**Floor vacuum robot with charging and emptying station**

**Who needs it**
- Offices and hotels whose cleaners can't vacuum every corridor every day.
- They buy through our dealers, who also set up and repair the machines.

**What it does**
- Vacuums hard floors and low carpet, dry, indoors, among people and furniture.
- Returns to its station by itself, charges there and has its dust removed.

**Targets for the robot**
- Gathers dust over a width of at least 350 mm.
- At most 450 mm wide and 250 mm high; turns round in an aisle of 550 mm.
- Cleans at 0.3 m/s and travels at 0.45 m/s.
- Runs 45 minutes at full power and recharges within 5 hours.
- Carries 0.5 kg of dust in at least 1.5 litres.
- Crosses door strips 10 mm high.
- Stops before a stair edge at cleaning speed.
- Anyone can stop all its drives with one push.

**Targets for the station**
- At most 530 mm wide and 650 mm high, and 620 mm deep with the robot parked.
- Holds at least 4 litres of dust.
- Works when the robot arrives 12 mm off centre to either side.
- 230 V, 1,100 W, through a standard lead with an IEC 60320 C13 connector.

**Both**
- Together at most 21 kg.
- Cleaners remove dust and hair without tools. Dealers replace wearing parts with hand tools.

**Making it**
- 3,000 sets a year.
- We mould plastics and fold sheet metal. Our largest press takes pieces up to 500 mm long.
- Assembly is by hand, with screwdrivers and small presses.

# The design

**What the floor and the aisle ask for**

I take the robot at 6.3 kg with a full bin, an estimate, so it weighs 62 N. Carpet that resists with a tenth of that asks 6.2 N, or 0.14 N m at each of two 90 mm wheels. The strip and the stair edge are the harder cases.

The aisle settles the outline. A square body 400 mm wide needs 566 mm to turn, over the 550 allowed. A round body of radius 200 turns in its own width, and only the soft side brushes reach much further, to a circle of 495 mm. I cut the tail flat at 190 mm behind the axle, so that charging and emptying have a plane to meet.

**Dust leaves through the tail**

The station could also suck from below. A duct as open as a 35 mm hose, flattened to 66 mm wide, is about 20 mm high with its walls. With the caster up on it and a 1 in 10 ramp in front, such a plate starts some 350 mm ahead of the axle. With the tower behind, that makes about 700 mm of depth against 620. A port in the tail needs only a 3 mm floor plate.

The bin stands over the axle and behind it, the fan follows, and the battery lies 103 mm ahead. Moving the 0.84 kg battery as far behind the axle would take 8.2 N × 206 / 150 = 11 N off the caster. Caster and brush deck share only about 14 N, so the battery stays in front.

**Wheels that follow a strip**

Two small rollers keep the tail off thresholds, 5.5 mm above the floor. On a 10 mm strip they lift the tail by 4.5 mm, and the drive wheels by 4.5 × 150 / 226 = 3 mm. Wheels fixed to the chassis would then spin in the air. Each wheel therefore swings on an arm pivoted 76 mm behind its axle, and can drop 31 mm. A 16.5 N spring, 81 mm above the pivot, presses the wheel down with 16.5 × 81 / 76 = 18 N. The wheel carries 24 N, so on flat floor the arm rests on its stop.

A 15 W motor drives each wheel through three stages, 50/12 × 44/13 × 52/13 = 56:1. At 107 rpm the wheel gives 0.5 m/s. It is rated at 0.6 N m against the 0.14 needed. The peak of 1.5 N m exceeds what 24 N can grip at a friction of 1, which is 1.1 N m. The axle runs in two 688 bearings, the outer one inside the wheel's dish. The wheel's centre lies only 4 mm beyond the outer bearing's, so that bearing carries 24 × 14 / 10 = 34 N.

The side brushes use the same gear case and gears with a 4 W motor: 0.1 N m at 150 rpm is 1.6 W. One set of moulds thus makes the cases and gears of four drives per robot.

**A roller that floats**

The guard under the roller is less than 5 mm above the floor, so a fixed roller housing would stop at the strip. The deck hangs on arms and rises about 15 mm, and a 28° ramp across the guard lifts it. The pivot is low, about 31 mm above the roller's contact and 86 mm ahead of it. Drag at a friction of 1 then raises the floor load to 1 / (1 - 31/86) = 1.6 times. A higher pivot would dig the roller in.

The rubber roller is 47.5 mm in diameter and 179 mm long. A 25 W motor turns it at 1,300 rpm through 7:1; 0.12 N m at that speed is 16 W. The side brushes feed it from a width of 388 mm.

**Two air paths**

When cleaning, air rises through a silicone bellows and a 64 × 18 mm duct into the bin, then through a HEPA filter to a 90 W fan. At an estimated 12 L/s the duct sees about 10 m/s.

When emptying, the station's suction opens a flap in the bin's rear wall. Dust leaves through a 36 × 30 mm port and a 35 mm hose into a 4.5 litre bag. A 1,000 W vacuum motor draws the air, and a second HEPA filter cleans it. The station stops the motor at 12 kPa of suction. On a 280 × 170 mm bag box that is 570 N on the lid, so seven ribs 16 mm deep run under it.

**Meeting the station**

The nozzle opening is 66 mm wide and the port 36, so the port may stand 15 mm to either side. Each wheel rests behind a hump with an 18° flank: 48 N × tan 18° = 16 N presses the robot home. The two charging pins take 3.2 N of it. The rest squeezes about 1,300 mm² of foam, which must yield below 9 kPa at a quarter of its thickness.

**Materials and tools at 3,000 a year**

This volume carries injection moulds. Chassis and frame are flame-retardant ABS, bumper and lower shell painted PC-ABS, arms and gear cases glass-filled nylon, gears acetal with brass pinions on the motors. Gaskets are die-cut foam.

The tower's skin is 548.5 mm high, too long for our press in one moulding. It is 1 mm steel, laser cut, folded and powder coated. A folded steel shelf inside carries the vacuum motor. In 1.5 mm these sheets would add about 3 kg and break the 21 kg limit. Base, collar and lid are moulded, at most 474 mm long.

**Power, sensing and leads**

The battery holds 10.4 Ah at 14.4 V. With every motor bridge at its limit the robot draws 19 A, under its 20 A fuse. The stop button drops a relay that feeds wheels, brushes, roller and fan, and cuts the feed of the lidar's own 5 V converter, while the logic stays on.

A lidar in the turret and a depth camera guide the robot. Six sensors watch for edges. Leads run clear of the wheel arms and pass slots that take their plugs. Those to the deck and the arms have slack.

**Assembly and service**

Wheel modules, brush drives and deck are built aside. The first two are screwed to the chassis; the deck hangs on two pins, which the bottom cover later holds in. The lower shell follows, then the frame with fan and boards, then the upper shell. Bumper and front panel go on before the underside is closed.

Cleaners lift out the bin once the robot has left the station, change the bag under the station's lid, unclip the guard to free the roller, and undo each side brush by the knob on its screw. Battery and the station's HEPA filter need a screwdriver or hex key.

**Check against the brief**

- Gathering width: met, 388 mm.
- Robot size: met, 402 mm wide and about 220 high, or 247 with the higher roof that the bin needs. Aisle: met, 495 mm over the brushes.
- Speeds: met by gearing, 0.5 m/s.
- Running time: 10.4 Ah / 12 A = 52 minutes; met with a new pack. At 85% of its capacity the pack falls just short of 45. Cells of 3 Ah in the same size would then still give 12 Ah × 0.85 / 12 A = 51 minutes; the pack must change to them before release. Charging: 10.4 / 3 = 3.5 hours, or 12 / 3 = 4 hours with the larger cells, plus the slow end of the charge; to be tested.
- Dust in the robot: the bin holds about 1.7 litres, but only about 1.1 of them lie below the rim of its inlet, over which dust could fall back; the 1.5 litres are missed until that rim, the filter and the robot's roof stand 27 mm higher, which adds 155 cm² × 2.7 cm = 0.4 litres below the rim. The draft of so deep a bin, the squeeze of its gaskets, the taller shells and bumper, and the leads to the roof have still to be worked out. The model doesn't have this change, and its release waits for it. Whether the filter still draws with 1.5 litres in the bin is to be tested with 0.5 kg. Dust in the station: met, 4.5 litres.
- Strips of 10 mm: to be tested. From a standstill a 90 mm wheel climbs such an edge only at a friction of tan 39° = 0.8, so on slippery floor I expect a square strip to need a run-up. If that fails, the robot needs softer tyres or larger wheels. On a slanting strip one wheel climbs alone, and the brush knob on the other side sinks to 12.5 - 3.5 = 9 mm above the floor, 1 mm below the strip's top. The controller therefore takes doorways square on. A 20 mm sill is beyond this robot.
- Stair edge: to be tested. The front sensors look 28 mm ahead of the caster, and I expect 21 mm of braking from 0.3 m/s. At 0.5 m/s that grows to about 58 mm, so near stairs the robot keeps to cleaning speed. As it may not know of a stair, the controller lets it go faster only over floor that it has already cleaned and found free of edges, which makes first trips slower.
- One-push stop: met for wheels, brushes, roller, fan and lidar. Fed with the logic, the small lidar motor would keep turning behind its guard. It loses its supply at the same push; the robot then has to find its place afresh.
- Station: met, 474 mm wide, 586 high and 561 deep with the robot. That leaves 59 mm for the mains plug at the back, where the exhaust also leaves.
- Off-centre arrival: port and pins allow 15 mm, but at 12 mm one tyre overhangs the plate's edge by 7 mm; to be tested. If the tyre slips off, the plate must grow by 7 mm on each side there. The plate's low side rails begin behind the wheels, so they don't correct a worse approach.
- Mains: the C14 inlet takes the standard lead. 1,000 W for the motor and about 60 W for charging leave 40 W, which a motor 4% over its rating uses up; to be measured. If it does, the dock board must cut charging while the motor runs.
- Mass: estimated at 18.5 kg; met if the first set confirms it.
- Service: met if the side brushes' screws stay tight when only fingers turn them; to be tested. Dust, and hair on the roller, come out without tools. Hair under a side brush would need a hex key, so its screw carries a fluted knob 20 mm wide. The knob's underside is 12.5 - 0.8 = 11.7 mm above the floor, 1.7 mm clear of a 10 mm strip that is crossed square. Dealers change a tyre with its wheel, by hand tools: side brushes, bottom cover and wheel module come off by their screws, the spring is unhooked, and the pivot pin comes out by a punch, the wheel by one M4 screw.
- Volume: press met, as the largest moulding is 474 mm long against 500. The hours of hand assembly for 3,000 sets have still to be worked out. Suction, and how completely the bin empties, are to be tested.

design.py (build123d, millimetres) builds the pieces and their assembly, and ends with product, the parts list, where each made piece names the folder of its shop programs. Its other words: bodies: what moves as one, the first standing still; joins: how the copies of a body hold; joints: a tree, each at 0 in the pose drawn; stops: copies that meet at the end of a range; couples: gears, screws, belts and cables; followers: pushed along until they touch; springs: their two ends; cables: drawn only; order: each copy with the way it comes from, and how far; show: about six seconds of the product at work; bends: pressed aside as the other moves; yearly: how many are made in a year; spec: the ratings, loads, sizes and flows of such a product; drives: what moves each axis; tools: tool points with their payload. Part 1 of 5:

FILE: design.py
"""Commercial floor vacuum robot, parked rear first in its charging and emptying station."""

import math

from build123d import *

# The origin lies on the floor under the robot's centre; the nose points to -y, the robot's left is +x.

# ---------------------------------------------------------------- mouldings and screws
WALL = 2.5
DRAFT = 1  # degrees
FINE = 0.6  # draft of tall walls, bores and pilots
SHUT_OFF = 3  # draft of edges along which cavity and core shut on each other
COVE, RIB_COVE = WALL / 2, 0.7  # radii of inside corners: between walls, and at the roots of ribs
BOSS_D, PILOT_D, CLEAR_D = 7, 2.3, 3.2  # for ST 2.9 tapping screws
PILOT_DEPTH = 8.5
LEAD_IN = 0.5  # the chamfer at the mouth of a fit
SIDES = (1, -1)


def pairs(*places):
    """Each place and its mirror image."""
    return [(side * x, y) for x, y in places for side in SIDES]


def polar(r, angle, about=(0, 0)):
    return about[0] + r * math.cos(math.radians(angle)), about[1] + r * math.sin(math.radians(angle))


def lean(height, draft=DRAFT):
    return height * math.tan(math.radians(draft))


# ---------------------------------------------------------------- robot, outside
BODY_R, TAIL_Y, TAIL_BLEND = 200, 190, 50
SKIRT_Z, SPLIT_Z, SHOULDER_Z, RIM_Z = 33, 123, 186.5, 195
CREST_R, RIM_R = 174, 169
BUMPER_END, SHELL_START, BUMPER_TRAVEL = -14, -9.5, 4
BUMPER_INNER_R, RECESS_R = 195.6, 197.7
BAND_Z, STRIP_Z, BAND_END, BAND_SEAM = (49, 80), (37, 45.5), -22, -31
WINDOW_Z, WINDOW, BEZEL, WINDOW_Y = 102, (58, 25), (100, 44), -192
SLOT_Z, SLOT = 128, (38, 4.5)
EYE_Z, EYE_D, EYE_ANGLES = 146, 7, (-134, -90, -46)
VENT_Z, VENT_Y, VENT_H = (103, 108, 113, 118), (0, 39), 2
SIDE_WINDOW_Y, SIDE_WINDOW_Z, SIDE_WINDOW_T = (2, 15), (41, 65), 1.6
PANEL_R, PANEL_Z, SEAM_Y, SEAM_GAP = 163, 193, -30.6, 1
CONTROL_HALF, CONTROL_T = 46, 1.5
CONTROL_GATE = (0, -116.5)  # on the black panel's underside
STOP_AT, STOP_D, STOP_TRAVEL = (0, -138), 28, 2
KEYS, KEY_D = pairs((32, -142)), 15
ARC_R, ARC_HALF = (155.5, 159.5), 38
LIGHT_ARC_H = 3.5
TURRET_AT, TURRET_R, TURRET_RING_Z, CAP_R, CAP_Z = (0, -72), 37.5, 202, 33, (215.5, 221)
SCOOP_HALF, SCOOP_Y = 40, 175  # the finger scoop behind the lid

# ---------------------------------------------------------------- robot, structure
PLATE_T = 3  # the floor plate, on which the robot stands
COVER_R, COVER_Z = 183, 28
FLOOR_R, FLOOR_TAIL, FLOOR_Z = 191, 186.5, 36
FLOOR_TOP = FLOOR_Z + WALL
FRAME_R, FRAME_Z = 188, 122
FRAME_TOP = FRAME_Z + WALL
ROOF_Z = 173
ROOF_TOP = ROOF_Z + WALL
ROOF_R, END_WALL, RABBET_Z = FRAME_R - 3, 2, SPLIT_Z + WALL + 0.3
POSTS, POST_Z = pairs((55, -140), (92, -86), (100, 120)), 54
COVER_SCREWS = POSTS + pairs((56, 166))
ROOF_POSTS, ROOF_POST_Z = pairs((95, -115), (118, 15), (82, 128)), 134
SHELL_SCREWS = pairs(polar(175, 38), polar(175, 51))
PANEL_PEGS = pairs((62, -132), (135, -52), (60, -48))
GUIDE_POSTS, GUIDE_D, TAB_Z = pairs((140, -108)), 8, (33.2, 35.8)
TOP_GUIDES, TOP_GUIDE_D, TOP_TAB_Z = pairs((76, -132)), 6, (ROOF_Z - 3.3, ROOF_Z - 0.3)
TOP_GUIDE_SLOT = (6.8, 6.1)  # in the roof: close along the bumper's travel, free across it
SPRING_X, SPRING_Y, SPRING_FLOORS = 66, (-176, -152), (FLOOR_TOP, FRAME_TOP)
BUMPER_SPRINGS = pairs(*((SPRING_X, floor + 4.5) for floor in SPRING_FLOORS))  # x and z
BATTERY, BATTERY_Y, BATTERY_Z = (150, 38, 74), -103, 33  # 4S4P pack of 18650 cells, with its protection board on top
BATTERY_ROOF = BATTERY_Z + BATTERY[2] + 2.2
DOOR_SCREWS = pairs((86, BATTERY_Y))
BATTERY_PLUG, BATTERY_SOCKET, BATTERY_SOCKET_AT = (22, 7, 8), (26, 11), (-18, BATTERY_Y)  # off centre, so that the pack goes in one way only
CASTER_AT, CASTER_D, CASTER_W, CASTER_TRAIL, CASTER_Z = (0, -158), 36, 17.6, 8, 48
CASTER_BUSH, STEM_Z = (6, 8, 16, 12, 1), CASTER_D + 3.2  # bore, outside, length, and the flange's diameter and thickness
# Off the plate the robot stands on caster and wheels, its nose 1.1 degrees up; the rear rollers then clear the floor by 5.5,
# so the wheels keep their load until the caster has climbed 10
REAR_ROLLERS, REAR_ROLLER_D, REAR_ROLLER_W, REAR_AXLE_Z = pairs((170, 76)), 19, 12, 19.5
HINGE_X, HINGE_Y, HINGE_Z = 98, -22.5, 186
LID_PIN, KNUCKLE_W, KNUCKLE_PITCH = (3, 14), 4.4, 4.7
LID_OPEN = 2 * math.degrees(math.atan((HINGE_Y - SEAM_Y) / (PANEL_Z - HINGE_Z)))
MAGNET_AT, SENSED_MAGNET_AT = (0, 143), (-55, 138)  # the catch, and far from it the magnet that the lid sensor reads
HALL_AT = (SENSED_MAGNET_AT[0] - 9, SENSED_MAGNET_AT[1])

# ---------------------------------------------------------------- gearing
# A stage is module, teeth of the pinion, teeth of the wheel. A gear case has its output on the origin,
# its motor along +x, and the inside of its floor on z = 0.
STAGES = ((0.6, 12, 50), (0.8, 13, 44), (0.8, 13, 52))
ROLLER_STAGES = ((0.6, 12, 60), (0.8, 24, 34))
SHIFT, BACKLASH = 0.3, 0.12
SECOND_X = STAGES[2][0] * sum(STAGES[2][1:]) / 2
FIRST_X = SECOND_X + STAGES[1][0] * sum(STAGES[1][1:]) / 2
MOTOR_X = FIRST_X + STAGES[0][0] * sum(STAGES[0][1:]) / 2
IDLER_X = ROLLER_STAGES[1][0] * sum(ROLLER_STAGES[1][1:]) / 2
ROLLER_MOTOR_X = IDLER_X + ROLLER_STAGES[0][0] * sum(ROLLER_STAGES[0][1:]) / 2
CASE_FLOOR, CASE_DEPTH, CASE_WALL = 3, 14, 2
CASE_OUTER = CASE_DEPTH + CASE_FLOOR
CASE = (((0, 0), 25), ((MOTOR_X, 0), 17))
CASE_LUGS = [(-27.2, 0), (58, 20.3), (58, -20.3)]
ROLLER_CASE = (((0, 0), 17.6), ((IDLER_X, 0), 21.8), ((ROLLER_MOTOR_X, 0), 17))
ROLLER_LUGS = [(8, 21.4), (39.5, -20.7), (ROLLER_MOTOR_X + 19.2, 0)]
MOTOR_D, MOTOR_BOSS, MOTOR_SHAFT, MOTOR_HOLES = 27.7, 10, 2.3, [(0, 8), (0, -8)]  # the face of 360, 385 and 395 motors
PIN_D, PIN_SEAT, PIN_SLOT, PINION_W = 3, 2.97, 3.4, 6
# A gear's hub ends flush with its wheel, and runs against a boss of the case; the gate, on a post of the web, then stands free
FIRST_FACE, SECOND_FACE, IDLER_FACE, ROLLER_FACE = 2, 13.2, 12.2, 7.5
THRUST_D, THRUST_GAP, GEAR_GATE, GATE_POST_D = 7, 0.2, (7, 0), 2.6
AXLE_D, AXLE_FLAT, AXLE_START, AXLE_SHOULDER, AXLE_END, AXLE_KNURL = 8, 3, 2, 29, 38, 13
BRUSH_BUSH = (AXLE_D, 12, AXLE_SHOULDER - CASE_DEPTH, 16, 2)
BEARING = (8, 16, 5)  # 688
BEARING_SEAT = BEARING[1] + 0.05  # the outer rings are bonded in
SHAFT_FLAT = 0.3  # the depth of the flat on a motor's shaft

# ---------------------------------------------------------------- wheel modules
WHEEL_D, WHEEL_W, RIM_D, TRACK = 90, 24, 78, 316
AXLE_Z = PLATE_T + WHEEL_D / 2
WHEEL_CASE_X, WHEEL_CASE_ANGLE = 127.5, 35
PIVOT_Y, PIVOT_D, ARM_DROP = 76, 5, 24
HORN_W, HOOK_Z, HOOK_Y = 10, 121, -29
HOOK_RISE = 8  # the spring is hooked this much higher on the horn than on the hood, and clears the drop switch's lever when the arm hangs
HORN_X = WHEEL_CASE_X + CASE_DEPTH + CASE_FLOOR / 2
HOOD_X, HOOD_Y, HOOD_STEP, HOOD_BAY, HOOD_TOP = (120, 175), (-50.5, 88.5), (160.5, 52), (77, 22, 73), 108.5
HOOD_EARS = [(129, -57), (180, 28), (100, 79.5)]
HOOD_POSTS, HOOD_PEG_D, HOOD_PEG_HOLE = [(128, -30), (128, 62), (167, 8)], 5, 5.5  # the hole: ISO 273 medium
HOOD_SLOT, HOOD_SLOT_AT = (10, 20), (HOOD_BAY[0] + 9, 36)
DROP_SWITCH_AT = (158.8, 47.5)

# ---------------------------------------------------------------- brushes
BRUSHES, BRUSH_R, TUFTS, BRUSH_TURNS = pairs((112, -122)), 82, 6, (15, 52)
BRUSH_CASE_ANGLE, TUFT_D, TUFT_DIP = 48, 3.5, 30
BRUSH_PLAY = 0.4  # end play of the spindle in its bush
BRUSH_KNOB, KNOB_DROP = (20, 3.2), 1.8  # diameter and height; its start below the hub's face. It ends flush with the screw's head, 11.7 above the floor
BRUSH_CASE_Z = FLOOR_TOP + CASE_OUTER
HUB_Z = BRUSH_CASE_Z - AXLE_END
TUFT_ROOT = (14.5, HUB_Z + 5)
ROLLER_D, ROLLER_Y, ROLLER_X = 47.5, -18, (-95, 84)
ROLLER_Z = 25.5  # the floor lifts roller and deck 1 off their rest
DECK_X, DECK_R, DECK_Z, DECK_LIFT = (-103, 92), 24.5, 9, 10
# The deck trails 86 behind its pivot, which is 30 above the floor: the roller's drag adds half to its load at a friction of 1
DECK_PIVOT, DECK_CASE_ANGLE = (-104, COVER_Z + WALL + 2.1), 130  # y and z
DECK_ARM_X, RAMP_Y, RAMP_ANGLE = 102, -73, 28  # the inner edge of the arms' slots; the guard's ramp
DECK_LUGS = [polar(28.2, a, (ROLLER_Y, ROLLER_Z)) for a in (37, 160)]  # y and z
DECK_WELL, DECK_WELL_TOP = (115.5, -74, 17), 94  # half width, front, rear
DECK_TAB_X, DECK_TAB_W, DECK_TAB = 55, 4.4, (15.5, COVER_Z + 2 * WALL)
GUARD_HOOKS, GUARD_HOOK_W = (-75, 70), 9
GUARD_CATCHES = {1: (0.1, 0.1, 0.1), -1: (0.3, 0.65, -0.25)}  # rear and front: the tip's gap to the deck, and tip and root above the barb
GUARD_KERBS, GUARD_KERB = (-88, 83), (10, 2.2, 3)  # x of the ribs that hold the guard across the roller; their length, thickness and height
THROAT_STEP, THROAT_TOP = 65, 71  # the bellows stands on the step
THROAT, INLET, SPIGOT = (31, -20, 0), (32, -8, 10), (32, -14.5, 10)  # half width, front, rear
SPIGOT_Z, SPIGOT_WALL, BELLOWS_WALL = DECK_WELL_TOP - 4, 1.5, 1  # the bellows' upper cuff is stretched over the spigot

# ---------------------------------------------------------------- air path
BIN_HALF, BIN_Y, BIN_LOW_Y, BIN_Z, BIN_STEP = 74, (-16, 112), (26, 92), (41, 183), 102
FILTER_HALF, FILTER_Z, FILTER_SEAT_Y, FILTER_RIM = 50, (131, 169), 110.3, 1.5
BIN_MIDDLE, BIN_CATCH_Z = sum(BIN_Y) / 2, 171
HANDLE, HANDLE_AT, HANDLE_Z, HANDLE_BAR = (40, 56, 31), (0, BIN_MIDDLE + 10), 176.5, (5, 40)
PORT, TAIL_PORT, PORT_Z, PORT_Y = (45, 25), (36, 30), 57, 93
FLAP_AXIS, FLAP_OPEN = (PORT_Y + 2.5, 73), 70  # y and z
DUCT_HALF, DUCT_Y, DUCT_TOP, DUCT_EARS = 33, (103, 184.6), 78, pairs((35, 118), (35, 172))
FAN_AT, FAN_D, FAN_Z = (0, 148.5), 52, (106, 152)
BOOT_R, BOOT_FLANGE_R, BOOT_SEAT_Z = 28.6, 33, FRAME_Z - 3
FAN_CASE_HALF, FAN_CASE_Z = 40, 101
FAN_CASE_SCREWS = pairs((FAN_CASE_HALF + 3.5, 140), (FAN_CASE_HALF + 3.5, 166))
FAN_HOOD_HALF, FAN_HOOD_Y, FAN_HOOD_TOP, FAN_HOOD_EARS = 58, (113.8, 180.5), 172.5, pairs((63, 150))
PADS, PAD = pairs((30, 93)), (36, 16)  # x and z

# ---------------------------------------------------------------- robot, electrics
BOARD_T = 1.6
MAIN_BOARD, MAIN_AT, MAIN_Z = (156, 96), (0, -85), 132.5
MAIN_HOLES = pairs((73, 43), (73, -43), (24, 0))
MAIN_PLUGS = {"left brush": (62, 41), "left wheel": (45, 41), "fan": (25, 41), "roller": (8, 41), "lidar": (-8, 41), "computer": (-24.75, 41), "right wheel": (-45, 41),
              "right brush": (-62, 41), "left sensors": (72, 6), "pads": (71, -26), "right sensors": (-72, 6), "lid": (-72, -14), "switch": (-17, -28),
              "left front": (56, -42), "keys": (38, -42), "stop": (22, -42), "battery": (0, -41), "ranging": (-29, -42), "right front": (-56, -42)}
KEY_BOARD, KEY_BOARD_AT, KEY_BOARD_Z = (84, 40), (0, -143), 184
KEY_PLUG = (18, 16.5)
KEY_FOOT_Z = KEY_BOARD_Z + BOARD_T + 1
KEY_BOARD_HOLES = pairs((21, -5), (37, 15))
COMPUTER_AT, COMPUTER_HOLES = (-107, -38), pairs((24.5, 29), (24.5, -29))
SPEAKER_AT, SPEAKER_SCREWS = (108, -36), [(108, -11), (108, -61)]
CAMERA_Y, CAMERA_SCREWS = -174, pairs((22, -161))
LIGHT_SCREWS = pairs((36, -178))
LIDAR_EARS = [polar(43, a, TURRET_AT) for a in (20, 160, 270)]
STOP_EARS = pairs((14, -132))
MAIN_SWITCH_AT, MAIN_SWITCH_HOLE, ROCKER_SWING = (104, 45), (19.2, 13), 24
SENSOR_Z, NEAR_Z = 47, 58
PEG_D, PEG_AHEAD, PEG_BEHIND = 2, 8, -7  # a peg beside its screw sets each sensor's heading
# The nose's cliff sensors look down 28 ahead of the caster, and the side ones 57 ahead of the wheels: from the cleaning speed of 0.3 m/s the robot stops in 21
CLIFF_SENSORS = [(side * x, y, 90 + side * (heading - 90)) for x, y, heading in ((37, -168.5, -80), (179.7, -47.5, -106), (78, 142, 60)) for side in SIDES]  # x, y, heading
NEAR_SENSORS, WALL_SENSORS = [(*polar(178, a), a) for a in (-96, -84, -120, -60)], [(180, 8, 0), (-180, 8, 180)]
RANGE_SENSORS, RANGE_Z = [(*polar(176, a), a) for a in EYE_ANGLES], 139
DOCK_EYE_AT, DOCK_EYE_Z = (0, 172), PADS[0][1]
BUMP_SWITCHES = [(*polar(180.5, a), a) for a in (-118, -62)]
SWITCH_Z = FRAME_Z - 8  # they hang under the frame, half way between the bumper's guides
# Every lead passes a slot that takes its plug
FRAME_SLOT, FRAME_SLOTS = (24, 12), pairs((150, -51), (58, -29), (88, -138)) + [(0, -143), (14, -29)]
ROOF_SLOT, ROOF_SLOTS = (18, 9), [(0, -60), (20, -116), (-92, 20)]
WELL_SLOT, WELL_SLOT_AT = (14, 12), (25, -50)

# ---------------------------------------------------------------- station
TOWER_HALF, TOWER_Y, TOWER_TOP, TOWER_CORNER = 237, (125, 353), 586, 31.5
COLLAR_Z, LID_EDGE = (545, 576), 3
BAR, BAR_Z = (64, 3.5), 561
SHEET, BEND_R, BEND_K = 1, 1, 0.38
WRAP_HALF, WRAP_Y, WRAP_Z, WRAP_CORNER, FLANGE = 235.5, (126.5, 350.5), (1.5, 550), 30, 18
BAY_HALF, BAY_TOP, BAY_CORNER, BAY_BACK, BAY_BACK_HALF = 181, 253, 25, 200, 100
GRILLE_Z, GRILLE_SLOTS, GRILLE_PITCH = (195, 211), 29, 4.9
SIDE_SCREWS = [(188, 45), (188, 201)]  # y and z
PLATE_HALF, PLATE_FRONT, PLATE_CORNER = 175, -72, 22
HUMP_X, HUMP_Y, HUMP_H, HUMP_FLANK = 128, -38, 2.6, 18  # each wheel rests behind a hump, whose flank presses the robot home with 16 N
BASE_Z = 3
BASE_TOP = BASE_Z + WALL
BASE_BOSS_Z = 14
FEET = pairs((208, 160), (208, 325))
PLATE_SCREWS = pairs((75, 218))
SHELF_Y, SHELF_Z, SHELF_FOOT = (160, 340), 270, 22
SHELF_SCREWS = pairs((222, 180), (222, 320))
LINER_SCREWS = pairs((150, 281), (92, 281))  # x and z
HEAD_SCREWS = pairs((60, 38), (60, 76))  # x and z
COLLAR_SCREWS = pairs((225, 185), (225, 310), (130, 137))
BACK_SCREWS = pairs(*((225.5, z) for z in (30, 190, 350, 510)))  # x and z
COLLAR_DECK_Z = 568
BOX_AT, BOX, BOX_FLOOR = (0, 240), (280, 170), 406
BOX_SCREWS = pairs((160, 175), (160, 316))
BOX_RIBS, BAG_LIFT, MOTOR_FILTER, FILTER_RIBS, FILTER_LIFT = (16, 48, 80, 112), 18, 90, 70, 3
HOSE_D, HOSE_BEND, HOSE_X, HOSE_Y, HOSE_Z = 35, 42, 205, 280, 520
POT_AT, POT, POT_Z = BOX_AT, 150, (SHELF_Z + SHEET, BOX_FLOOR - 5.4)
POT_EARS = [(POT_AT[0] + x, POT_AT[1] + y) for x, y in pairs((73.5, 73.5), (73.5, -73.5))]
POT_LEAD_Z, PRESSURE_TAP = 300, (230, 555)  # the tap: y and z
POT_SCREWS = pairs((58, 182), (58, 298))
EXHAUST, EXHAUST_DEPTH, EXHAUST_Z = (100, 50), 40, 310
HATCH, HATCH_OPENING, HATCH_SCREWS = (164, 84), (130, 66), pairs((74, EXHAUST_Z))
TOWER_HINGE_X, TOWER_HINGE_Y, TOWER_HINGE_Z = 203, 349, 581
CHARGER_AT, CHARGER_SCREWS = (-160, 280), [(-160, 219), (-160, 341)]
DOCK_BOARD, DOCK_BOARD_AT, DOCK_BOARD_HOLES = (70, 70), (-70, 300), pairs((30, 30), (30, -30))
DOCK_PLUGS = {"charger": (-27, 0), "pins": (-10, -28), "beacons": (12, -29), "relay": (29, 8), "collar": (0, 29)}
EARTH_AT = (-205, 285)
BACK_EARTH_AT, WRAP_EARTH_AT = (-200, 130), (-226, 110)  # x and z
RELAY_AT, RELAY_SCREWS = (110, 322), [(86, 322), (134, 322)]
INLET_AT = (-160, 85)  # x and z
LID_SENSOR_AT, BAG_SENSOR_AT, BEACONS = (-205, 170), (205, 230), pairs((4, DOCK_EYE_Z))
BAFFLE_T, BEACON_TUNNEL = 2, (14, 9)  # each beacon stands at the end of a tunnel, close beside the baffle
PIN_TRAVEL = (-4, 3)
# The nozzle's gasket seals on the robot's flat tail: port and pads may stand 15 to either side, and 6 high
NOZZLE, NOZZLE_RIM, NOZZLE_Z, NOZZLE_Y = (66, 36), 6, 60, TAIL_Y + 6


# ================================================================ sketches and features
def rect(x0, x1, y0, y1, r=0):
    with BuildSketch() as s:
        with Locations(((x0 + x1) / 2, (y0 + y1) / 2)):
            if r:
                RectangleRounded(abs(x1 - x0), abs(y1 - y0), r)
            else:
                Rectangle(abs(x1 - x0), abs(y1 - y0))
    return s.sketch


def rects(width, height, *places, r=0):
    return Sketch([rect(x - width / 2, x + width / 2, y - height / 2, y + height / 2, r).face() for x, y in places or [(0, 0)]])


def discs(d, *places):
    with BuildSketch() as s:
        with Locations(*(places or [(0, 0)])):
            Circle(d / 2)
    return s.sketch


def oval(width, height, at=(0, 0), angle=0):
    with BuildSketch() as s:
        with Locations(at):
            SlotOverall(width, height, rotation=angle)
    return s.sketch


def outline(*points):
    """A polygon; a third number rounds that corner."""
    turn = sum(a[0] * b[1] - a[1] * b[0] for a, b in zip(points, points[1:] + points[:1]))
    with BuildSketch() as s:
        Polygon(*(p[:2] for p in (points if turn > 0 else points[::-1])), align=None)
        for p in (p for p in points if len(p) > 2):
            fillet(s.vertices().sort_by_distance(p[:2])[0], p[2])
    return s.sketch


def belt(*circles, inset=0):
    """The outline round a row of circles, each given as centre and radius."""
    with BuildSketch() as s:
        for (a, ra), (b, rb) in zip(circles, circles[1:]):
            heading = math.degrees(math.atan2(b[1] - a[1], b[0] - a[0]))
            spread = math.degrees(math.acos((ra - rb) / math.dist(a, b)))
            ends = [polar(r - inset, heading + way * spread, c) for c, r, way in ((a, ra, -1), (b, rb, -1), (b, rb, 1), (a, ra, 1))]
            with BuildLine():
                Line(ends[0], ends[1])
                ThreePointArc(ends[1], polar(rb - inset, heading, b), ends[2])
                Line(ends[2], ends[3])
                ThreePointArc(ends[3], polar(ra - inset, heading + 180, a), ends[0])
            make_face()
    return s.sketch


def plan(inset=0):
    """The robot's outline: a circle with a flat tail."""
    with BuildSketch() as s:
        add(Rot(0, 0, 90) * discs(2 * (BODY_R - inset)).face())
        add(rect(-BODY_R, BODY_R, TAIL_Y - inset, BODY_R + 20), mode=Mode.SUBTRACT)
        fillet(s.vertices().group_by(Axis.Y)[-1], TAIL_BLEND - inset)
    return s.sketch


def tower_plan(inset=0):
    """The station's outline: round at the front corners."""
    x, front, back = TOWER_HALF - inset, TOWER_Y[0] + inset, TOWER_Y[1] - inset
    r = TOWER_CORNER - inset
    return outline((-x, front, r), (x, front, r), (x, back, 2), (-x, back, 2))


def teeth(module, count, shift=0, turn=0):
    """An involute gear's outline at 20 degrees, with a tooth at the angle turn."""
    pitch, pressure = module * count / 2, math.radians(20)
    base, root, tip = pitch * math.cos(pressure), pitch + module * (shift - 1.25), pitch + module * (shift + 1)
    involute = lambda a: math.tan(a) - a
    thick = module * (math.pi / 2 + 2 * shift * math.tan(pressure)) - BACKLASH / 2
    half = lambda r: math.degrees(thick / 2 / pitch + involute(pressure) - involute(math.acos(min(base / r, 1))))
    start, edges = max(base, root), []
    flank = (start, (start + tip) / 2, tip)
    for k in range(count):
        a, b = turn + k * 360 / count, turn + (k + 1) * 360 / count
        edges += [Edge.make_three_point_arc(*(polar(r, a + way * half(r)) for r in flank)) for way in (-1, 1)]
        edges.append(Edge.make_line(polar(tip, a - half(tip)), polar(tip, a + half(tip))))
        gap = [polar(start, a + half(start)), polar(root, a + half(root)), polar(root, b - half(root)), polar(start, b - half(start))]
        edges += [Edge.make_line(p, q) for p, q in zip(gap, gap[1:]) if math.dist(p, q) > 1e-6]
    face = Face(Wire(edges))
    return Sketch([face if face.normal_at().Z > 0 else -face])


def pinion_teeth(stage, shift=SHIFT):
    return teeth(stage[0], stage[1], shift, 180)


def wheel_teeth(stage, shift=SHIFT):
    return teeth(stage[0], stage[2], -shift, 180 / stage[2])


def prism(sketch, start, end, axis="Z", draft=DRAFT, rounded=0):
    """A sketch drawn along an axis from start to end, narrowing by the draft; rounded is the radius at that end's edges.
    The sketch's sizes are those of the two other axes, in the order x, y, z."""
    plane, way = {"X": (Plane.YZ, 1), "Y": (Plane.XZ, -1), "Z": (Plane.XY, 1)}[axis]
    root, run = plane.offset(start * way), plane.z_dir * (end - start) * way
    solids = [Solid.extrude(root * face, run) for face in sketch.faces()]
    if draft:
        flanks = lambda s: [f for f in s.faces() if abs(f.normal_at().dot(plane.z_dir)) < 0.5]
        solids = [s.draft(flanks(s), Plane(root.origin, z_dir=run), draft) for s in solids]
    if rounded:
        solids = [s.fillet(rounded, s.edges().group_by(Axis(root.origin, run))[-1]) for s in solids]
    return Compound(solids)


def pad(*how, **more):
    add(prism(*how, **more).solids())


def pocket(*how, **more):
    add(prism(*how, **more).solids(), mode=Mode.SUBTRACT)


def block(*how, **more):
    """A pad without draft."""
    pad(*how, draft=0, **more)


def pierce(*how, **more):
    """A pocket without draft."""
    pocket(*how, draft=0, **more)


def at_height(some, z, axis=Axis.Z):
    return some.filter_by_position(axis, z - 0.01, z + 0.01)


def cove(z, r=COVE, axis=Axis.Z):
    """Rounds the corner in which the last feature meets the face at height z."""
    fillet(at_height(edges(Select.LAST), z, axis), r)


def cut(*bodies):
    for body in bodies:
        add(body.solids(), mode=Mode.SUBTRACT)


def spin(*points, mode=Mode.ADD):
    """A profile of radii and heights, revolved about z."""
    revolve(Plane.YZ * outline(*points).face(), Axis.Z, mode=mode)


def bosses(places, root, end, axis="Z"):
    """Screw bosses with the pilot in their free end."""
    pad(discs(BOSS_D, *places), root, end, axis)
    pocket(discs(PILOT_D, *places), end, end + math.copysign(max(abs(end - root), PILOT_DEPTH), root - end), axis, FINE)


def sockets(places, face, way, axis="Z"):
    """Screw bosses behind a wall, with the pilot coming through its face."""
    pad(discs(BOSS_D, *places), face + way, face + way * (PILOT_DEPTH + 1.5), axis)
    pocket(discs(PILOT_D, *places), face, face + way * PILOT_DEPTH, axis, FINE)


def wells(places, face, floor, d=13, hole=CLEAR_D, root=0):
    """Hollow posts from a wall's face to floor, with a screw hole in their end; root is the radius where they leave the wall."""
    way = math.copysign(1, floor - face)
    pad(discs(d, *places), face + way, floor, draft=FINE)
    if root:
        cove(face + way * WALL, root)
    pocket(discs(d - 4, *places), face, floor - way * WALL, draft=FINE)
    pierce(discs(hole, *places), floor - way * (WALL + 1), floor + way)


def bore(d, land, ends, at=(0, 0), axis="Z"):
    """A hole that is straight along its land, and opens by the draft from there to its ends."""
    pierce(discs(d, at), *land, axis)
    for inner, outer in zip(land, ends):
        if inner != outer:
            pocket(discs(d + 2 * lean(abs(outer - inner), FINE), at), outer, inner, axis, FINE)


def lead_in(d, face, way, *places):
    """The chamfer at the mouth of holes that run from a face along z."""
    pocket(discs(d + 2 * LEAD_IN, *places), face, face + way * (LEAD_IN + 0.1), draft=45)


def pegs(sensors, face, way=1, reach=PEG_AHEAD):
    pad(discs(PEG_D, *(polar(reach, heading, (x, y)) for x, y, heading in sensors)), face, face + way * 1.5)


def sensor_seats(sensors, root, end, reach=PEG_AHEAD):
    """A screw boss for each module, and a rib that carries its peg."""
    length = abs(reach) + 2
    pad(Sketch([oval(length, 3.2, polar(math.copysign(length / 2, reach), heading, (x, y)), heading).face() for x, y, heading in sensors]), root, end, draft=FINE)
    pegs(sensors, end, math.copysign(1, end - root), reach)
    bosses(spots(sensors), root, end)


def dome(sketch_at, face, top, root=COVE, edge=COVE + WALL):
    """A hollow raised from the underside of a wall; sketch_at(grow) is its room, grown all round. root and edge are its radii outside."""
    pad(sketch_at(WALL), face, top + WALL, draft=FINE, rounded=edge)
    cove(face + WALL, root)
    pocket(sketch_at(0), face, top, draft=FINE, rounded=COVE)


def spots(sensors):
    return [s[:2] for s in sensors]


def moved(places, to):
    return [(x + to[0], y + to[1]) for x, y in places]


def handed(shape, side, about=Plane.YZ):
    return shape if side > 0 else shape.mirror(about)


def wheel_frame(side):
    return Plane((side * WHEEL_CASE_X, 0, AXLE_Z), (0, *polar(1, WHEEL_CASE_ANGLE)), (side, 0, 0)).location


def brush_frame(side):
    x, y = polar(1, BRUSH_CASE_ANGLE)
    return Plane((*BRUSHES[side < 0], BRUSH_CASE_Z), (side * x, y, 0), (0, 0, -1)).location


def roller_frame():
    return Plane((DECK_X[1] + CASE_FLOOR, ROLLER_Y, ROLLER_Z), (0, *polar(1, DECK_CASE_ANGLE)), (1, 0, 0)).location


def seen_in(frame, y, z):
    """Where a line along x passes through a gear case's plane."""
    point = (frame.inverse() * Pos(0, y, z)).position
    return point.X, point.Y


BRUSH_SCREWS = [tuple((brush_frame(side) * Pos(*lug)).position)[:2] for side in SIDES for lug in CASE_LUGS]


# ================================================================ robot: skin
def guide_slots(posts, d):
    return Sketch([rect(x - d / 2 - 0.3, x + d / 2 + 0.3, y - d / 2 - BUMPER_TRAVEL, y + d / 2, 2).face() for x, y in posts])


def bumper_slides():
    """The slots of the lower and of the upper guide tabs."""
    return prism(guide_slots(GUIDE_POSTS, GUIDE_D), 0, TAB_Z[1] + 0.5, draft=0), prism(guide_slots(TOP_GUIDES, TOP_GUIDE_D), TOP_TAB_Z[0] - 0.5, 230, draft=0)


def sloped(r0, r1, z0, z1):
    """The profile of a groove in the bumper, which opens outward so that it draws."""
    ease = (r1 - r0) * 0.2
    return (r0, z0 + ease), (r1, z0), (r1, z1), (r0, z1 - ease)


def band_profile(gap, r):
    """The band's section, out to r; its inner face leans by the draft."""
    z0, z1 = BAND_Z[0] + gap, BAND_Z[1] - gap
    ease = (r - BODY_R) * 0.2
    return (RECESS_R, z0 + 0.5), (r, z0 - ease), (r - lean(z1 - z0, FINE), z1 + ease), (RECESS_R - lean(z1 - z0 - 1, FINE), z1 - 0.5)


def make_bumper(slides=True, drilled=True):
    inner = BODY_R - WALL
    with BuildPart() as grooves:
        spin(*band_profile(0, BODY_R + 1))
        spin(*sloped(BODY_R - 1.5, BODY_R + 1, STRIP_Z[0] - 0.2, STRIP_Z[1] + 0.2))
        block(discs(2 * BODY_R + 1) - discs(2 * BODY_R - 0.3), STRIP_Z[1] - 1, BAND_Z[0] + 1)
        pierce(rect(-250, 250, BAND_END, 250), 0, 100)
    with BuildPart() as p:
        spin((BODY_R, SKIRT_Z), (BODY_R, SHOULDER_Z, 4), (CREST_R, RIM_Z), (RIM_R + 1, RIM_Z - 0.9), (RIM_R + 1, RIM_Z - 2.2), (CREST_R, RIM_Z - 3.1),
             (inner, SHOULDER_Z - 1.9, 4 - WALL), (inner, BAND_Z[1] + 5), (BUMPER_INNER_R, BAND_Z[1] + 2), (BUMPER_INNER_R, SKIRT_Z + 0.9))
        pierce(rect(-250, 250, BUMPER_END, 250), 0, 250)
        # Guide tabs and spring pegs
        with BuildPart(mode=Mode.PRIVATE) as lugs:
            pad(rects(18, TAB_Z[1] - TAB_Z[0] + 0.4, *((x, sum(TAB_Z) / 2 + 0.05) for x, _ in GUIDE_POSTS)), -152, GUIDE_POSTS[0][1] + 9, "Y", FINE)
            pad(rects(16, TOP_TAB_Z[1] - TOP_TAB_Z[0] + 0.4, *((x, sum(TOP_TAB_Z) / 2) for x, _ in TOP_GUIDES)), -188, TOP_GUIDES[0][1] + 8, "Y", FINE)
            pad(discs(8, *BUMPER_SPRINGS), -190, SPRING_Y[0], "Y")
            pad(discs(4.5, *BUMPER_SPRINGS), SPRING_Y[0], SPRING_Y[0] + 6, "Y")
            pocket(discs(2.2, *BUMPER_SPRINGS), SPRING_Y[0] + 6, -183, "Y", FINE)
            # The bezel of the depth window is sunk into the wall
            loft([Plane.XZ.offset(-y) * oval(w + 7, h + 5, (0, WINDOW_Z)).face() for y, (w, h) in ((-BODY_R, BEZEL), (WINDOW_Y + 1, WINDOW))])
            add(prism(discs(2 * BODY_R - 0.2), 0, 36.5, draft=0) + prism(discs(2 * BUMPER_INNER_R + 1), 36.5, 70, draft=0) + prism(discs(2 * inner + 1), 70, ROOF_TOP, draft=0), mode=Mode.INTERSECT)
        add(lugs.part.solids())
        cut(grooves.part)
        loft([Plane.XZ.offset(-y) * oval(*size, (0, WINDOW_Z)).face() for y, size in ((-BODY_R - 0.5, BEZEL), (WINDOW_Y, WINDOW))], mode=Mode.SUBTRACT)
        pocket(oval(*WINDOW, (0, WINDOW_Z)), WINDOW_Y, WINDOW_Y + 3, "Y")
        pocket(oval(SLOT[0] + 2, SLOT[1] + 2, (0, SLOT_Z)), -BODY_R - 0.5, -BODY_R + 4.5, "Y", 20)
        pocket(discs(EYE_D + 1, (0, EYE_Z)), -BODY_R - 0.5, -BODY_R + 4, "Y", 15)
        # Openings for the proximity sensors, behind the band
        pocket(rects(14, 14, *((x * 1.1, NEAR_Z + 13) for x, _, _ in NEAR_SENSORS), r=3), -BODY_R, -160, "Y")
        if slides:
            cut(*bumper_slides())
        if drilled:
            cut(*(Rot(0, 0, a) * prism(discs(EYE_D, (0, EYE_Z)), BODY_R - 6, BODY_R + 1, "X", 0) for a in EYE_ANGLES[::2]))
    return p.part


BAND_GAP, BAND_RELIEF = 0.15, (BODY_R - 1.4, BAND_END - 2.4)  # the relief's radius, and its y at the top


def make_sensor_band():
    with BuildPart() as p:
        spin(*band_profile(BAND_GAP, BODY_R))
        pocket(rect(-250, 250, BAND_END - 0.5, 250), BAND_Z[1], BAND_Z[0] - 1, draft=FINE)
        pocket(rects(2, 1.4, *pairs((BODY_R - 2, BAND_SEAM))), BAND_Z[1], BAND_Z[0] - 1, draft=FINE)
        # Behind its face each end leans more, for the mould's halves to shut on
        r, y = BAND_RELIEF
        cut(prism(discs(2 * r), BAND_Z[1], BAND_Z[0] - 1, draft=FINE) & prism(rect(-250, 250, y, 250), BAND_Z[1], BAND_Z[0] - 1, draft=SHUT_OFF))
    return p.part


def make_rub_strip():
    z0, z1 = STRIP_Z
    with BuildPart() as p:
        spin((BODY_R - 1.5, z0 + 0.4), (BODY_R + 0.4, z0), (BODY_R + 2, z0 + 1.8, 2), (BODY_R + 2, z1 - 1.8, 2), (BODY_R + 0.4, z1), (BODY_R - 1.5, z1 - 0.4))
        pierce(rect(-250, 250, BAND_END - 0.3, 250), 0, 100)
    return p.part


def make_window_bezel():
    """The black tunnel behind the depth window; its face is on z = 0."""
    with BuildPart() as p:
        pad(oval(WINDOW[0] + 6, WINDOW[1] + 5), 0, 7)
        pocket(oval(WINDOW[0] + 0.3, WINDOW[1] + 0.3), 0, 7)
    return p.part


def lower_shell_openings():
    """What the slides form in the lower shell: left, right, rear."""
    vents = rects(VENT_Y[1] - VENT_Y[0], VENT_H, *((sum(VENT_Y) / 2, z) for z in VENT_Z))
    side = prism(vents, BODY_R - 12, BODY_R + 5, "X", 0) + prism(rect(*SIDE_WINDOW_Y, *SIDE_WINDOW_Z, 2.5), BODY_R + 0.5, BODY_R - 5, "X", 15)
    # Emptying port, exhaust, docking eye and the slots of the pads' tabs
    holes = [rects(*TAIL_PORT, (0, PORT_Z), r=4), rect(-9, 9, DOCK_EYE_Z - 4, DOCK_EYE_Z + 4, 2),
             rects(FAN_CASE_HALF - 4, VENT_H + 1, *pairs(*((FAN_CASE_HALF / 2, z) for z in VENT_Z[1:]))),
             rects(1.6, 5.4, *((x + way * (PAD[0] / 2 - 0.3), z) for x, z in PADS for way in SIDES))]
    return side, side.mirror(Plane.YZ), prism(Sketch([f for h in holes for f in h.faces()]), TAIL_Y - 5, TAIL_Y + 5, "Y", 0)


def make_lower_shell(slides=True):
    lip = SPLIT_Z + WALL
    with BuildPart() as p:
        block(plan(), SKIRT_Z, SPLIT_Z)
        chamfer(p.edges().group_by(Axis.Z)[0], 1.5)
        block(plan(1.1), SPLIT_Z, lip)
        pocket(plan(2.1), lip, FLOOR_Z, draft=0.55, rounded=COVE)
        # Flange with lugs under the chassis
        pierce(plan(12) - Sketch([belt((at, 6), ((at[0] * 1.1, at[1] * 1.1), 9)).face() for at in SHELL_SCREWS]) - rect(-80, 80, 176.5, 190), SKIRT_Z, FLOOR_Z)
        pierce(discs(CLEAR_D, *SHELL_SCREWS), SKIRT_Z, FLOOR_Z)
        pocket(rect(-250, 250, -250, SHELL_START + 1), lip + 1, SKIRT_Z - 1, draft=FINE)
        if slides:
            lines = plan(-2) - plan(0.4)
            cut(*(prism(lines, z - 0.4, z + 0.4, draft=0) for z in VENT_Z), *lower_shell_openings())
    return p.part


def make_side_window():
    """Dark pane of a wall sensor; its outer face is on z = 0."""
    width, height = SIDE_WINDOW_Y[1] - SIDE_WINDOW_Y[0], SIDE_WINDOW_Z[1] - SIDE_WINDOW_Z[0]
    with BuildPart() as p:
        pad(rects(width - 1, height - 1, r=2), 0, SIDE_WINDOW_T, draft=15)
    return p.part


def upper_shell_slides():
    """The holes of the lid's pins."""
    return [prism(discs(LID_PIN[0], (HINGE_Y, HINGE_Z)), side * (HINGE_X - 8), side * 260, "X", 0) for side in SIDES]


def shouldered(inset, knee, top, r):
    """The upper shell's form, or with an inset its room: a drafted wall up to the knee, where a radius r leads into the shoulder."""
    slope = math.degrees(math.atan((BODY_R - lean(SHOULDER_Z - SPLIT_Z, FINE) - CREST_R) / (RIM_Z - SHOULDER_Z)))
    with BuildPart() as p:
        pad(plan(inset), SPLIT_Z + 0.3, knee, draft=FINE)
        pad(Sketch([Pos(0, 0, -knee) * p.faces().sort_by(Axis.Z)[-1]]), knee, top, draft=slope)
        fillet(at_height(p.edges(), knee), r)
    return p.part


def scoop(grow=0):
    return rect(-SCOOP_HALF - grow, SCOOP_HALF + grow, 145, SCOOP_Y + grow, 8 + grow)


def upper_shell_room():
    """The hollow under shoulder and roof."""
    with BuildSketch() as recess:
        add(plan(BODY_R - RIM_R - WALL))
        add(scoop(WALL))
        fillet(recess.vertices().filter_by(lambda v: abs(abs(v.X) - SCOOP_HALF - WALL) < 0.01 and v.Y < SCOOP_Y - 10), COVE + 1)
    with BuildPart() as p:
        add(shouldered(WALL, SHOULDER_Z - 2, RIM_Z - 1, 4 - WALL))
        pocket(recess.sketch, RIM_Z - 1, ROOF_Z)
        fillet(p.edges(Select.NEW).filter_by(lambda e: e.bounding_box().min.Z > SHOULDER_Z), COVE)
        pocket(rect(-250, 250, -250, SHELL_START + 0.7 + END_WALL), RIM_Z + 1, SPLIT_Z, draft=FINE)
    return p.part


def rabbet():
    """Room for the lower shell's lip."""
    return prism(plan(1 - lean(RABBET_Z - SPLIT_Z, SHUT_OFF)), SPLIT_Z, RABBET_Z, draft=SHUT_OFF)


def end_wall_slope():
    """The lower edge of the upper shell's end walls, from the skirt up to the roof."""
    cone = Solid.make_cone(BODY_R - WALL - 0.1, ROOF_R, ROOF_Z - RABBET_Z, Plane.XY.offset(RABBET_Z))
    return cone & prism(rect(-250, 250, -250, -2), SPLIT_Z, RIM_Z, draft=0)


def make_upper_shell(slides=True):
    cheek = outline((HINGE_Y - 3.2, ROOF_TOP), (HINGE_Y + 8, ROOF_TOP), (HINGE_Y + 4.5, HINGE_Z + 3.4, 2.5), (HINGE_Y - 3, HINGE_Z + 3.4, 2.8))
    with BuildPart() as p:
        add(shouldered(0, SHOULDER_Z, RIM_Z, 4))
        pocket(plan(BODY_R - RIM_R) + scoop(), RIM_Z, ROOF_TOP, rounded=COVE)
        pocket(rect(-250, 250, -250, SHELL_START + 0.7), RIM_Z + 1, SPLIT_Z, draft=FINE)
        cut(upper_shell_room(), rabbet(), end_wall_slope())
        # The roof under the panels, with what it carries
        block(discs(2 * ROOF_R) & rect(-250, 250, -250, SHELL_START + 1.5), ROOF_Z, ROOF_TOP)
        pierce(rect(-BIN_HALF - 1.5, BIN_HALF + 1.5, BIN_Y[0] - 1.5, BIN_Y[1] + 1.5, 8) + rects(2 * BIN_HALF + 10, 16, (0, BIN_MIDDLE)), ROOF_Z, ROOF_TOP)
        wells(ROOF_POSTS, ROOF_TOP, ROOF_POST_Z, root=COVE)
        sockets(LIDAR_EARS + STOP_EARS, ROOF_TOP, -1)
        sensor_seats([(*HALL_AT, 0)], ROOF_TOP, KEY_BOARD_Z)
        bosses(moved(KEY_BOARD_HOLES, KEY_BOARD_AT), ROOF_TOP, KEY_BOARD_Z)
        pad(discs(8.5, *PANEL_PEGS), ROOF_TOP, PANEL_Z - 6)
        cove(ROOF_TOP, RIB_COVE)
        pocket(discs(4, *PANEL_PEGS), PANEL_Z - 6, ROOF_TOP, draft=FINE)
        pad(discs(10, MAGNET_AT), ROOF_TOP, PANEL_Z - 6)
        cove(ROOF_TOP, RIB_COVE)
        pocket(discs(6, MAGNET_AT), ROOF_Z, PANEL_Z - 10.5)
        pierce(discs(6, MAGNET_AT), PANEL_Z - 9, PANEL_Z - 6)
        pad(rects(2.4, 10, *pairs((140, 40), (95, 105))), ROOF_TOP, PANEL_Z - WALL)
        cove(ROOF_TOP, RIB_COVE)
        pierce(rects(*ROOF_SLOT, *ROOF_SLOTS, r=3) + rects(*MAIN_SWITCH_HOLE, MAIN_SWITCH_AT) + Sketch([oval(*TOP_GUIDE_SLOT, at).face() for at in TOP_GUIDES]), ROOF_Z, ROOF_TOP)
        cheeks = rects(KNUCKLE_W + 0.2, 30, *pairs(*((HINGE_X + way * KNUCKLE_PITCH, HINGE_Y) for way in SIDES)))
        add((prism(cheek, -120, 120, "X", 0) & prism(cheeks, ROOF_TOP, RIM_Z, draft=FINE)).solids())
        if slides:
            cut(*upper_shell_slides())
    return p.part


def seam_relief():
    """The chamfer under the front panels' rear edge, which lets the lid swing."""
    return prism(outline((SEAM_Y, PANEL_Z + 1), (SEAM_Y, PANEL_Z - 0.5), (SEAM_Y - 2.2, PANEL_Z - 3), (SEAM_Y - 2.2 - lean(17, SHUT_OFF), PANEL_Z - 20), (0, PANEL_Z - 20), (0, PANEL_Z + 1)), -200, 200, "X", 0)


def light_arc(grow=0):
    return (discs(2 * (ARC_R[1] + grow)) - discs(2 * (ARC_R[0] - grow))) & rect(-ARC_HALF - grow, ARC_HALF + grow, -200, 0)

def make_front_panel():
    seat = PANEL_Z - CONTROL_T
    with BuildPart() as p:
        pad(discs(2 * PANEL_R) & rect(-200, 200, -200, SEAM_Y + 5), PANEL_Z - 7, PANEL_Z)
        fillet(p.edges().group_by(Axis.Z)[-1].filter_by(GeomType.CIRCLE), 1)
        pocket(discs(2 * PANEL_R - 4), PANEL_Z - 7, PANEL_Z - WALL)
        block(rect(-CONTROL_HALF - 2, CONTROL_HALF + 2, -200, SEAM_Y) & discs(2 * PANEL_R - 3), seat - 2, seat)
        pierce(rect(-CONTROL_HALF, CONTROL_HALF, -200, 0) & discs(2 * PANEL_R - 3), seat, PANEL_Z)
        # Sleeves that hold the keys' feet on their board
        pad(discs(KEY_D + 4.4, *KEYS), seat - 2, KEY_FOOT_Z)
        pierce(discs(2 * TURRET_R + 0.6, TURRET_AT) + discs(STOP_D + 1, STOP_AT) + light_arc(0.2), seat - 2, seat)
        pocket(discs(KEY_D + 0.9, *KEYS), seat, KEY_FOOT_Z)
        pierce(discs(5, CONTROL_GATE), seat - 2, seat)  # room for the gate of the black panel
        cut(seam_relief())
        # Pegs, each with a collar that rests on its socket
        pad(discs(6, *PANEL_PEGS), PANEL_Z - WALL, PANEL_Z - 6)
        pad(discs(4.08, *PANEL_PEGS), PANEL_Z - 6, PANEL_Z - 14, draft=FINE)
        pocket(discs(1.8, *PANEL_PEGS), PANEL_Z - 14, PANEL_Z - WALL, draft=FINE)
        # Posts that pass the roof and guide the bumper's top
        pad(discs(TOP_GUIDE_D + 2 * lean(PANEL_Z - WALL - ROOF_TOP, FINE), *TOP_GUIDES), PANEL_Z - WALL, TOP_TAB_Z[0] - 2, draft=FINE)
        pocket(discs(2.6, *TOP_GUIDES), TOP_TAB_Z[0] - 2, PANEL_Z - WALL, draft=FINE)
    return p.part


def make_control_panel():
    with BuildPart() as p:
        block(rect(-CONTROL_HALF + 0.15, CONTROL_HALF - 0.15, -200, SEAM_Y + 5) & discs(2 * PANEL_R - 3.3), PANEL_Z - CONTROL_T, PANEL_Z)
        pierce(discs(2 * TURRET_R + 0.4, TURRET_AT) + discs(STOP_D + 0.6, STOP_AT) + discs(KEY_D + 0.5, *KEYS) + light_arc(0.05), PANEL_Z - CONTROL_T, PANEL_Z)
        cut(seam_relief())
    return p.part


def make_light_arc():
    with BuildPart() as p:
        pad(light_arc(lean(LIGHT_ARC_H, FINE)), PANEL_Z - LIGHT_ARC_H, PANEL_Z, draft=FINE)
    return p.part


def make_key():
    """A silicone key; its foot stands on the board, round the switch."""
    top = PANEL_Z + 0.5 - KEY_BOARD_Z - BOARD_T
    r = KEY_D / 2
    with BuildPart() as p:
        spin((r - 0.8, 0), (r + 1.5, 0), (r + 1.5, 1), (r + 0.2, 1), (r, 3.5), (r, top, 0.8), (0, top), (0, 5.2), (r - 1.2, 5.2))
    return p.part


def make_stop_cap():
    r = STOP_D / 2
    with BuildPart() as p:
        spin((r, -3), (r - 0.1, 1.4, 1.5), (r - 6, 3, 12), (0, 3), (0, 1), (r - 6.2, 1), (r - 1.9, -0.2), (r - 1.8, -3))
        pad(discs(9), 1, -4)
        pierce(discs(6.05), -4, 0)
    return p.part


def lid_slides():
    return [prism(discs(LID_PIN[0] + 0.2, (HINGE_Y, HINGE_Z)), side * (HINGE_X - 3), side * 220, "X", 0) for side in SIDES]


def make_lid(slides=True):
    front, under = SEAM_Y + SEAM_GAP, PANEL_Z - WALL
    lug = outline((HINGE_Y - 5, under), (HINGE_Y + 9, under), (HINGE_Y + 4, HINGE_Z - 4, 3.5), (HINGE_Y - 4, HINGE_Z - 4, 3.5))
    with BuildPart() as p:
        pad(plan(BODY_R - PANEL_R), PANEL_Z - 5, PANEL_Z)
        fillet(p.edges().group_by(Axis.Z)[-1], 1)
        pierce(plan(BODY_R - PANEL_R + 2) + rect(-200, 200, -200, HINGE_Y + 4), PANEL_Z - 5, under)
        pierce(rect(-200, 200, -200, front), under, PANEL_Z)
        # Ribs, which hold the bin down on its gasket; magnet seats and hinge lugs
        block(rects(1.4, 120, *pairs((25, 55), (110, 45))) + rects(220, 1.4, (0, 0), (0, 90)), under, under - 2.9)
        pad(discs(9, MAGNET_AT, SENSED_MAGNET_AT), under, PANEL_Z - 5.5)
        pierce(discs(6, MAGNET_AT, SENSED_MAGNET_AT), PANEL_Z - 5.5, under)
        add((prism(lug, -120, 120, "X", 0) & prism(rects(KNUCKLE_W, 30, *pairs((HINGE_X, HINGE_Y))), under, HINGE_Z - 5)).solids())
        if slides:
            cut(*lid_slides())
    return p.part


def make_turret_guard():
    foot, mouth_r = ROOF_TOP + 2, CAP_R + 0.8
    with BuildPart() as p:
        spin((mouth_r + 1.2, foot), (TURRET_R + 0.1, foot), (TURRET_R - 0.2, TURRET_RING_Z - 4), (TURRET_R - 1.6, TURRET_RING_Z), (mouth_r, TURRET_RING_Z))
        spin((CAP_R, CAP_Z[0]), (CAP_R - 1.2, CAP_Z[1], 2), (0, CAP_Z[1]), (0, CAP_Z[1] - 2), (CAP_R - 3, CAP_Z[1] - 2), (CAP_R - 2.4, CAP_Z[0]))
        post = outline((mouth_r, TURRET_RING_Z), (TURRET_R - 1.6, TURRET_RING_Z), (CAP_R, CAP_Z[0]), (CAP_R - 2.4, CAP_Z[0]))
        # Each post is widest where core and cavity meet
        sections = [Pos(0, 0, z) * outline((r - 4, 0.7), polar(r, 3), (r + 4, 0.7), (r + 4, -0.7), polar(r, -3), (r - 4, -0.7)).face() for r, z in ((mouth_r, TURRET_RING_Z), (CAP_R, CAP_Z[0]))]
        post = Solid.make_loft([s.outer_wire() for s in sections], True) & Solid.revolve(Rot(0, 0, -10) * (Plane.XZ * post.face()), 20, Axis.Z)
        with PolarLocations(0, 4, 45):
            add(post)
        ears = [(x - TURRET_AT[0], y - TURRET_AT[1]) for x, y in LIDAR_EARS]
        block(Sketch([belt((at, 4), ((at[0] * 0.8, at[1] * 0.8), 5)).face() for at in ears]) - discs(2 * TURRET_R - 2), foot, foot + WALL)
        pierce(discs(CLEAR_D, *ears), foot, foot + WALL)
    return p.part


# ================================================================ robot: structure
def hood_plan(grow=0):
    """The wheel hood from above, with the bay for its motor."""
    (x0, x1), (y0, y1), (step_x, step_y), (bay_x, bay_0, bay_1) = HOOD_X, HOOD_Y, HOOD_STEP, HOOD_BAY
    g, r, nook = grow, 5 + grow, COVE - grow
    return outline((x0 - g, y0 - g, r), (x1 + g, y0 - g, r), (x1 + g, step_y + g, r), (step_x + g, step_y + g, nook), (step_x + g, y1 + g, r), (x0 - g, y1 + g, r),
                   (x0 - g, bay_1 + g, nook), (bay_x - g, bay_1 + g, r), (bay_x - g, bay_0 - g, r), (x0 - g, bay_0 - g, nook))


def mouth(half, front, rear, grow=0):
    return rect(-half - grow, half + grow, front - grow, rear + grow, 4 + grow)


def battery_plan(grow=0):
    return rects(BATTERY[0] + 3 + 2 * grow, BATTERY[1] + 2 + 2 * grow, (0, BATTERY_Y), r=3 + grow)


def caster_well(grow=0):
    return discs(CASTER_D + 2 * CASTER_TRAIL + 4 + 2 * grow, CASTER_AT)


def cliff_windows():
    return Sketch([(Pos(x, y) * Rot(0, 0, a) * rect(6, 13, -4, 4, 1.5)).face() for x, y, a in CLIFF_SENSORS])


def arm_slots(rear):
    """Room for the deck's arms."""
    return Sketch([rect(side * DECK_ARM_X, side * (DECK_WELL[0] - 0.2), DECK_PIVOT[0] - 5.5, rear, 1).face() for side in SIDES])


def spring_channels(floor):
    """The channels of a pair of the bumper's springs."""
    top, flare = floor + 10.5, lean(10.5, FINE)
    for x, _ in pairs((SPRING_X, 0)):
        pad(rect(x - 6.4, x + 6.4, SPRING_Y[0] + 5, SPRING_Y[1] + 2.2), floor, top, draft=FINE)
        cove(floor, RIB_COVE)
        pocket(rect(x - 4.4 - flare, x + 4.4 + flare, SPRING_Y[0], SPRING_Y[1] + flare), top, floor, draft=FINE)


def deck_stop_z():
    """How high the deck's tabs stand when it is lifted."""
    y, z = DECK_TAB[0] - DECK_PIVOT[0], DECK_TAB[1] - DECK_PIVOT[1]
    return DECK_PIVOT[1] + y * math.sin(math.radians(DECK_LIFT)) + z * math.cos(math.radians(DECK_LIFT))


def make_chassis():
    half, _, rear = DECK_WELL
    with BuildPart() as p:
        block(discs(2 * FLOOR_R) & rect(-200, 200, -200, FLOOR_TAIL - 0.8), FLOOR_Z, FLOOR_TOP)
        pad((discs(2 * FLOOR_R - 1) - discs(2 * FLOOR_R - 5)) & (rect(-200, -60, -36, 200) + rect(60, 200, -36, 200)), FLOOR_TOP, FLOOR_TOP + 8)
        fillet(at_height(p.edges(), FLOOR_TOP).filter_by(GeomType.CIRCLE).group_by(SortBy.RADIUS)[0], COVE)
        # Wells of battery, caster and deck
        dome(battery_plan, FLOOR_Z, BATTERY_ROOF)
        block(rects(1.6, BATTERY[1] - 6, *pairs((55, BATTERY_Y))), BATTERY_ROOF, BATTERY_ROOF - 2)
        dome(caster_well, FLOOR_Z, CASTER_Z, RIB_COVE)
        pad(discs(13, CASTER_AT), CASTER_Z + WALL, CASTER_Z + 15)
        bore(CASTER_BUSH[1] - 0.04, (CASTER_Z + 7, CASTER_Z + 15), (CASTER_Z, CASTER_Z + 15), CASTER_AT)
        dome(lambda g: mouth(*DECK_WELL, g), FLOOR_Z, DECK_WELL_TOP)
        # Saddles of the deck's pins, which the bottom cover closes
        pad(rects(6, 9.6, *pairs((half + 3, DECK_PIVOT[0]))), FLOOR_Z, COVER_Z + WALL)
        pocket(rects(8, 4.3, *pairs((half + 3, DECK_PIVOT[0]))), COVER_Z + WALL, DECK_PIVOT[1] + 2.1, draft=FINE)
        pierce(arm_slots(DECK_PIVOT[0] + 7), FLOOR_Z, FLOOR_TOP)
        pad(rects(2.6, 6, *pairs((DECK_TAB_X, rear - 2))), DECK_WELL_TOP, deck_stop_z(), draft=FINE)
        # The bellows' spigot, and the inlet duct up to the bin
        pad(mouth(*SPIGOT, SPIGOT_WALL) - mouth(*SPIGOT), DECK_WELL_TOP, SPIGOT_Z, draft=FINE)
        pad(mouth(*INLET, WALL), DECK_WELL_TOP + WALL, BIN_STEP - 3)
        cove(DECK_WELL_TOP + WALL)
        pocket(mouth(*INLET), DECK_WELL_TOP, BIN_STEP - 3)
        # Openings for wheel modules, brush spindles, cliff sensors and leads
        pierce(Sketch([handed(hood_plan(0.4), side).face() for side in SIDES]), FLOOR_Z, FLOOR_TOP)
        pierce(discs(16.4, *BRUSHES) + discs(CLEAR_D, *BRUSH_SCREWS, *DUCT_EARS) + cliff_windows(), FLOOR_Z, FLOOR_TOP)
        pierce(rects(BATTERY_SOCKET[0] + 0.2, BATTERY_SOCKET[1] + 0.2, BATTERY_SOCKET_AT, r=1), BATTERY_ROOF, BATTERY_ROOF + WALL)
        pierce(rects(*WELL_SLOT, WELL_SLOT_AT, r=3), DECK_WELL_TOP, DECK_WELL_TOP + WALL)
        # Bosses
        pad(discs(BOSS_D + 0.5, *POSTS), FLOOR_TOP, POST_Z)
        cove(FLOOR_TOP, RIB_COVE)
        pocket(discs(PILOT_D, *POSTS), FLOOR_Z, FLOOR_Z + PILOT_DEPTH, draft=FINE)
        pocket(discs(PILOT_D, *POSTS), POST_Z, POST_Z - PILOT_DEPTH, draft=FINE)
        sockets(COVER_SCREWS[len(POSTS):] + SHELL_SCREWS + DOOR_SCREWS + pairs(*HOOD_EARS), FLOOR_Z, 1)
        sensor_seats(CLIFF_SENSORS, FLOOR_TOP, SENSOR_Z, PEG_BEHIND)
        sensor_seats(WALL_SENSORS, FLOOR_TOP, SENSOR_Z)
        sensor_seats(NEAR_SENSORS, FLOOR_TOP, NEAR_Z)
        pocket(caster_well(0), FLOOR_Z, CASTER_Z, draft=FINE, rounded=COVE)
        spring_channels(FLOOR_TOP)
        # Ribs on which the bin stands, and ribs whose ramps push its foot back against the port's gasket
        block(rects(2, 54, *pairs((20, 58), (58, 58))), FLOOR_TOP, BIN_Z[0])
        cove(FLOOR_TOP, RIB_COVE)
        seat, knee = BIN_LOW_Y[0] + 0.85, BIN_Z[0] + 4
        ramp = outline((rear + 1, FLOOR_TOP), (seat, FLOOR_TOP), (seat - 0.1, knee), (seat - lean(20, 20), knee + 20), (rear + 1, knee + 20))
        add((prism(ramp, -50, 50, "X", 0) & prism(rects(2.6, 40, *pairs((40, seat))), FLOOR_TOP, BIN_STEP, draft=FINE)).solids())
    return p.part
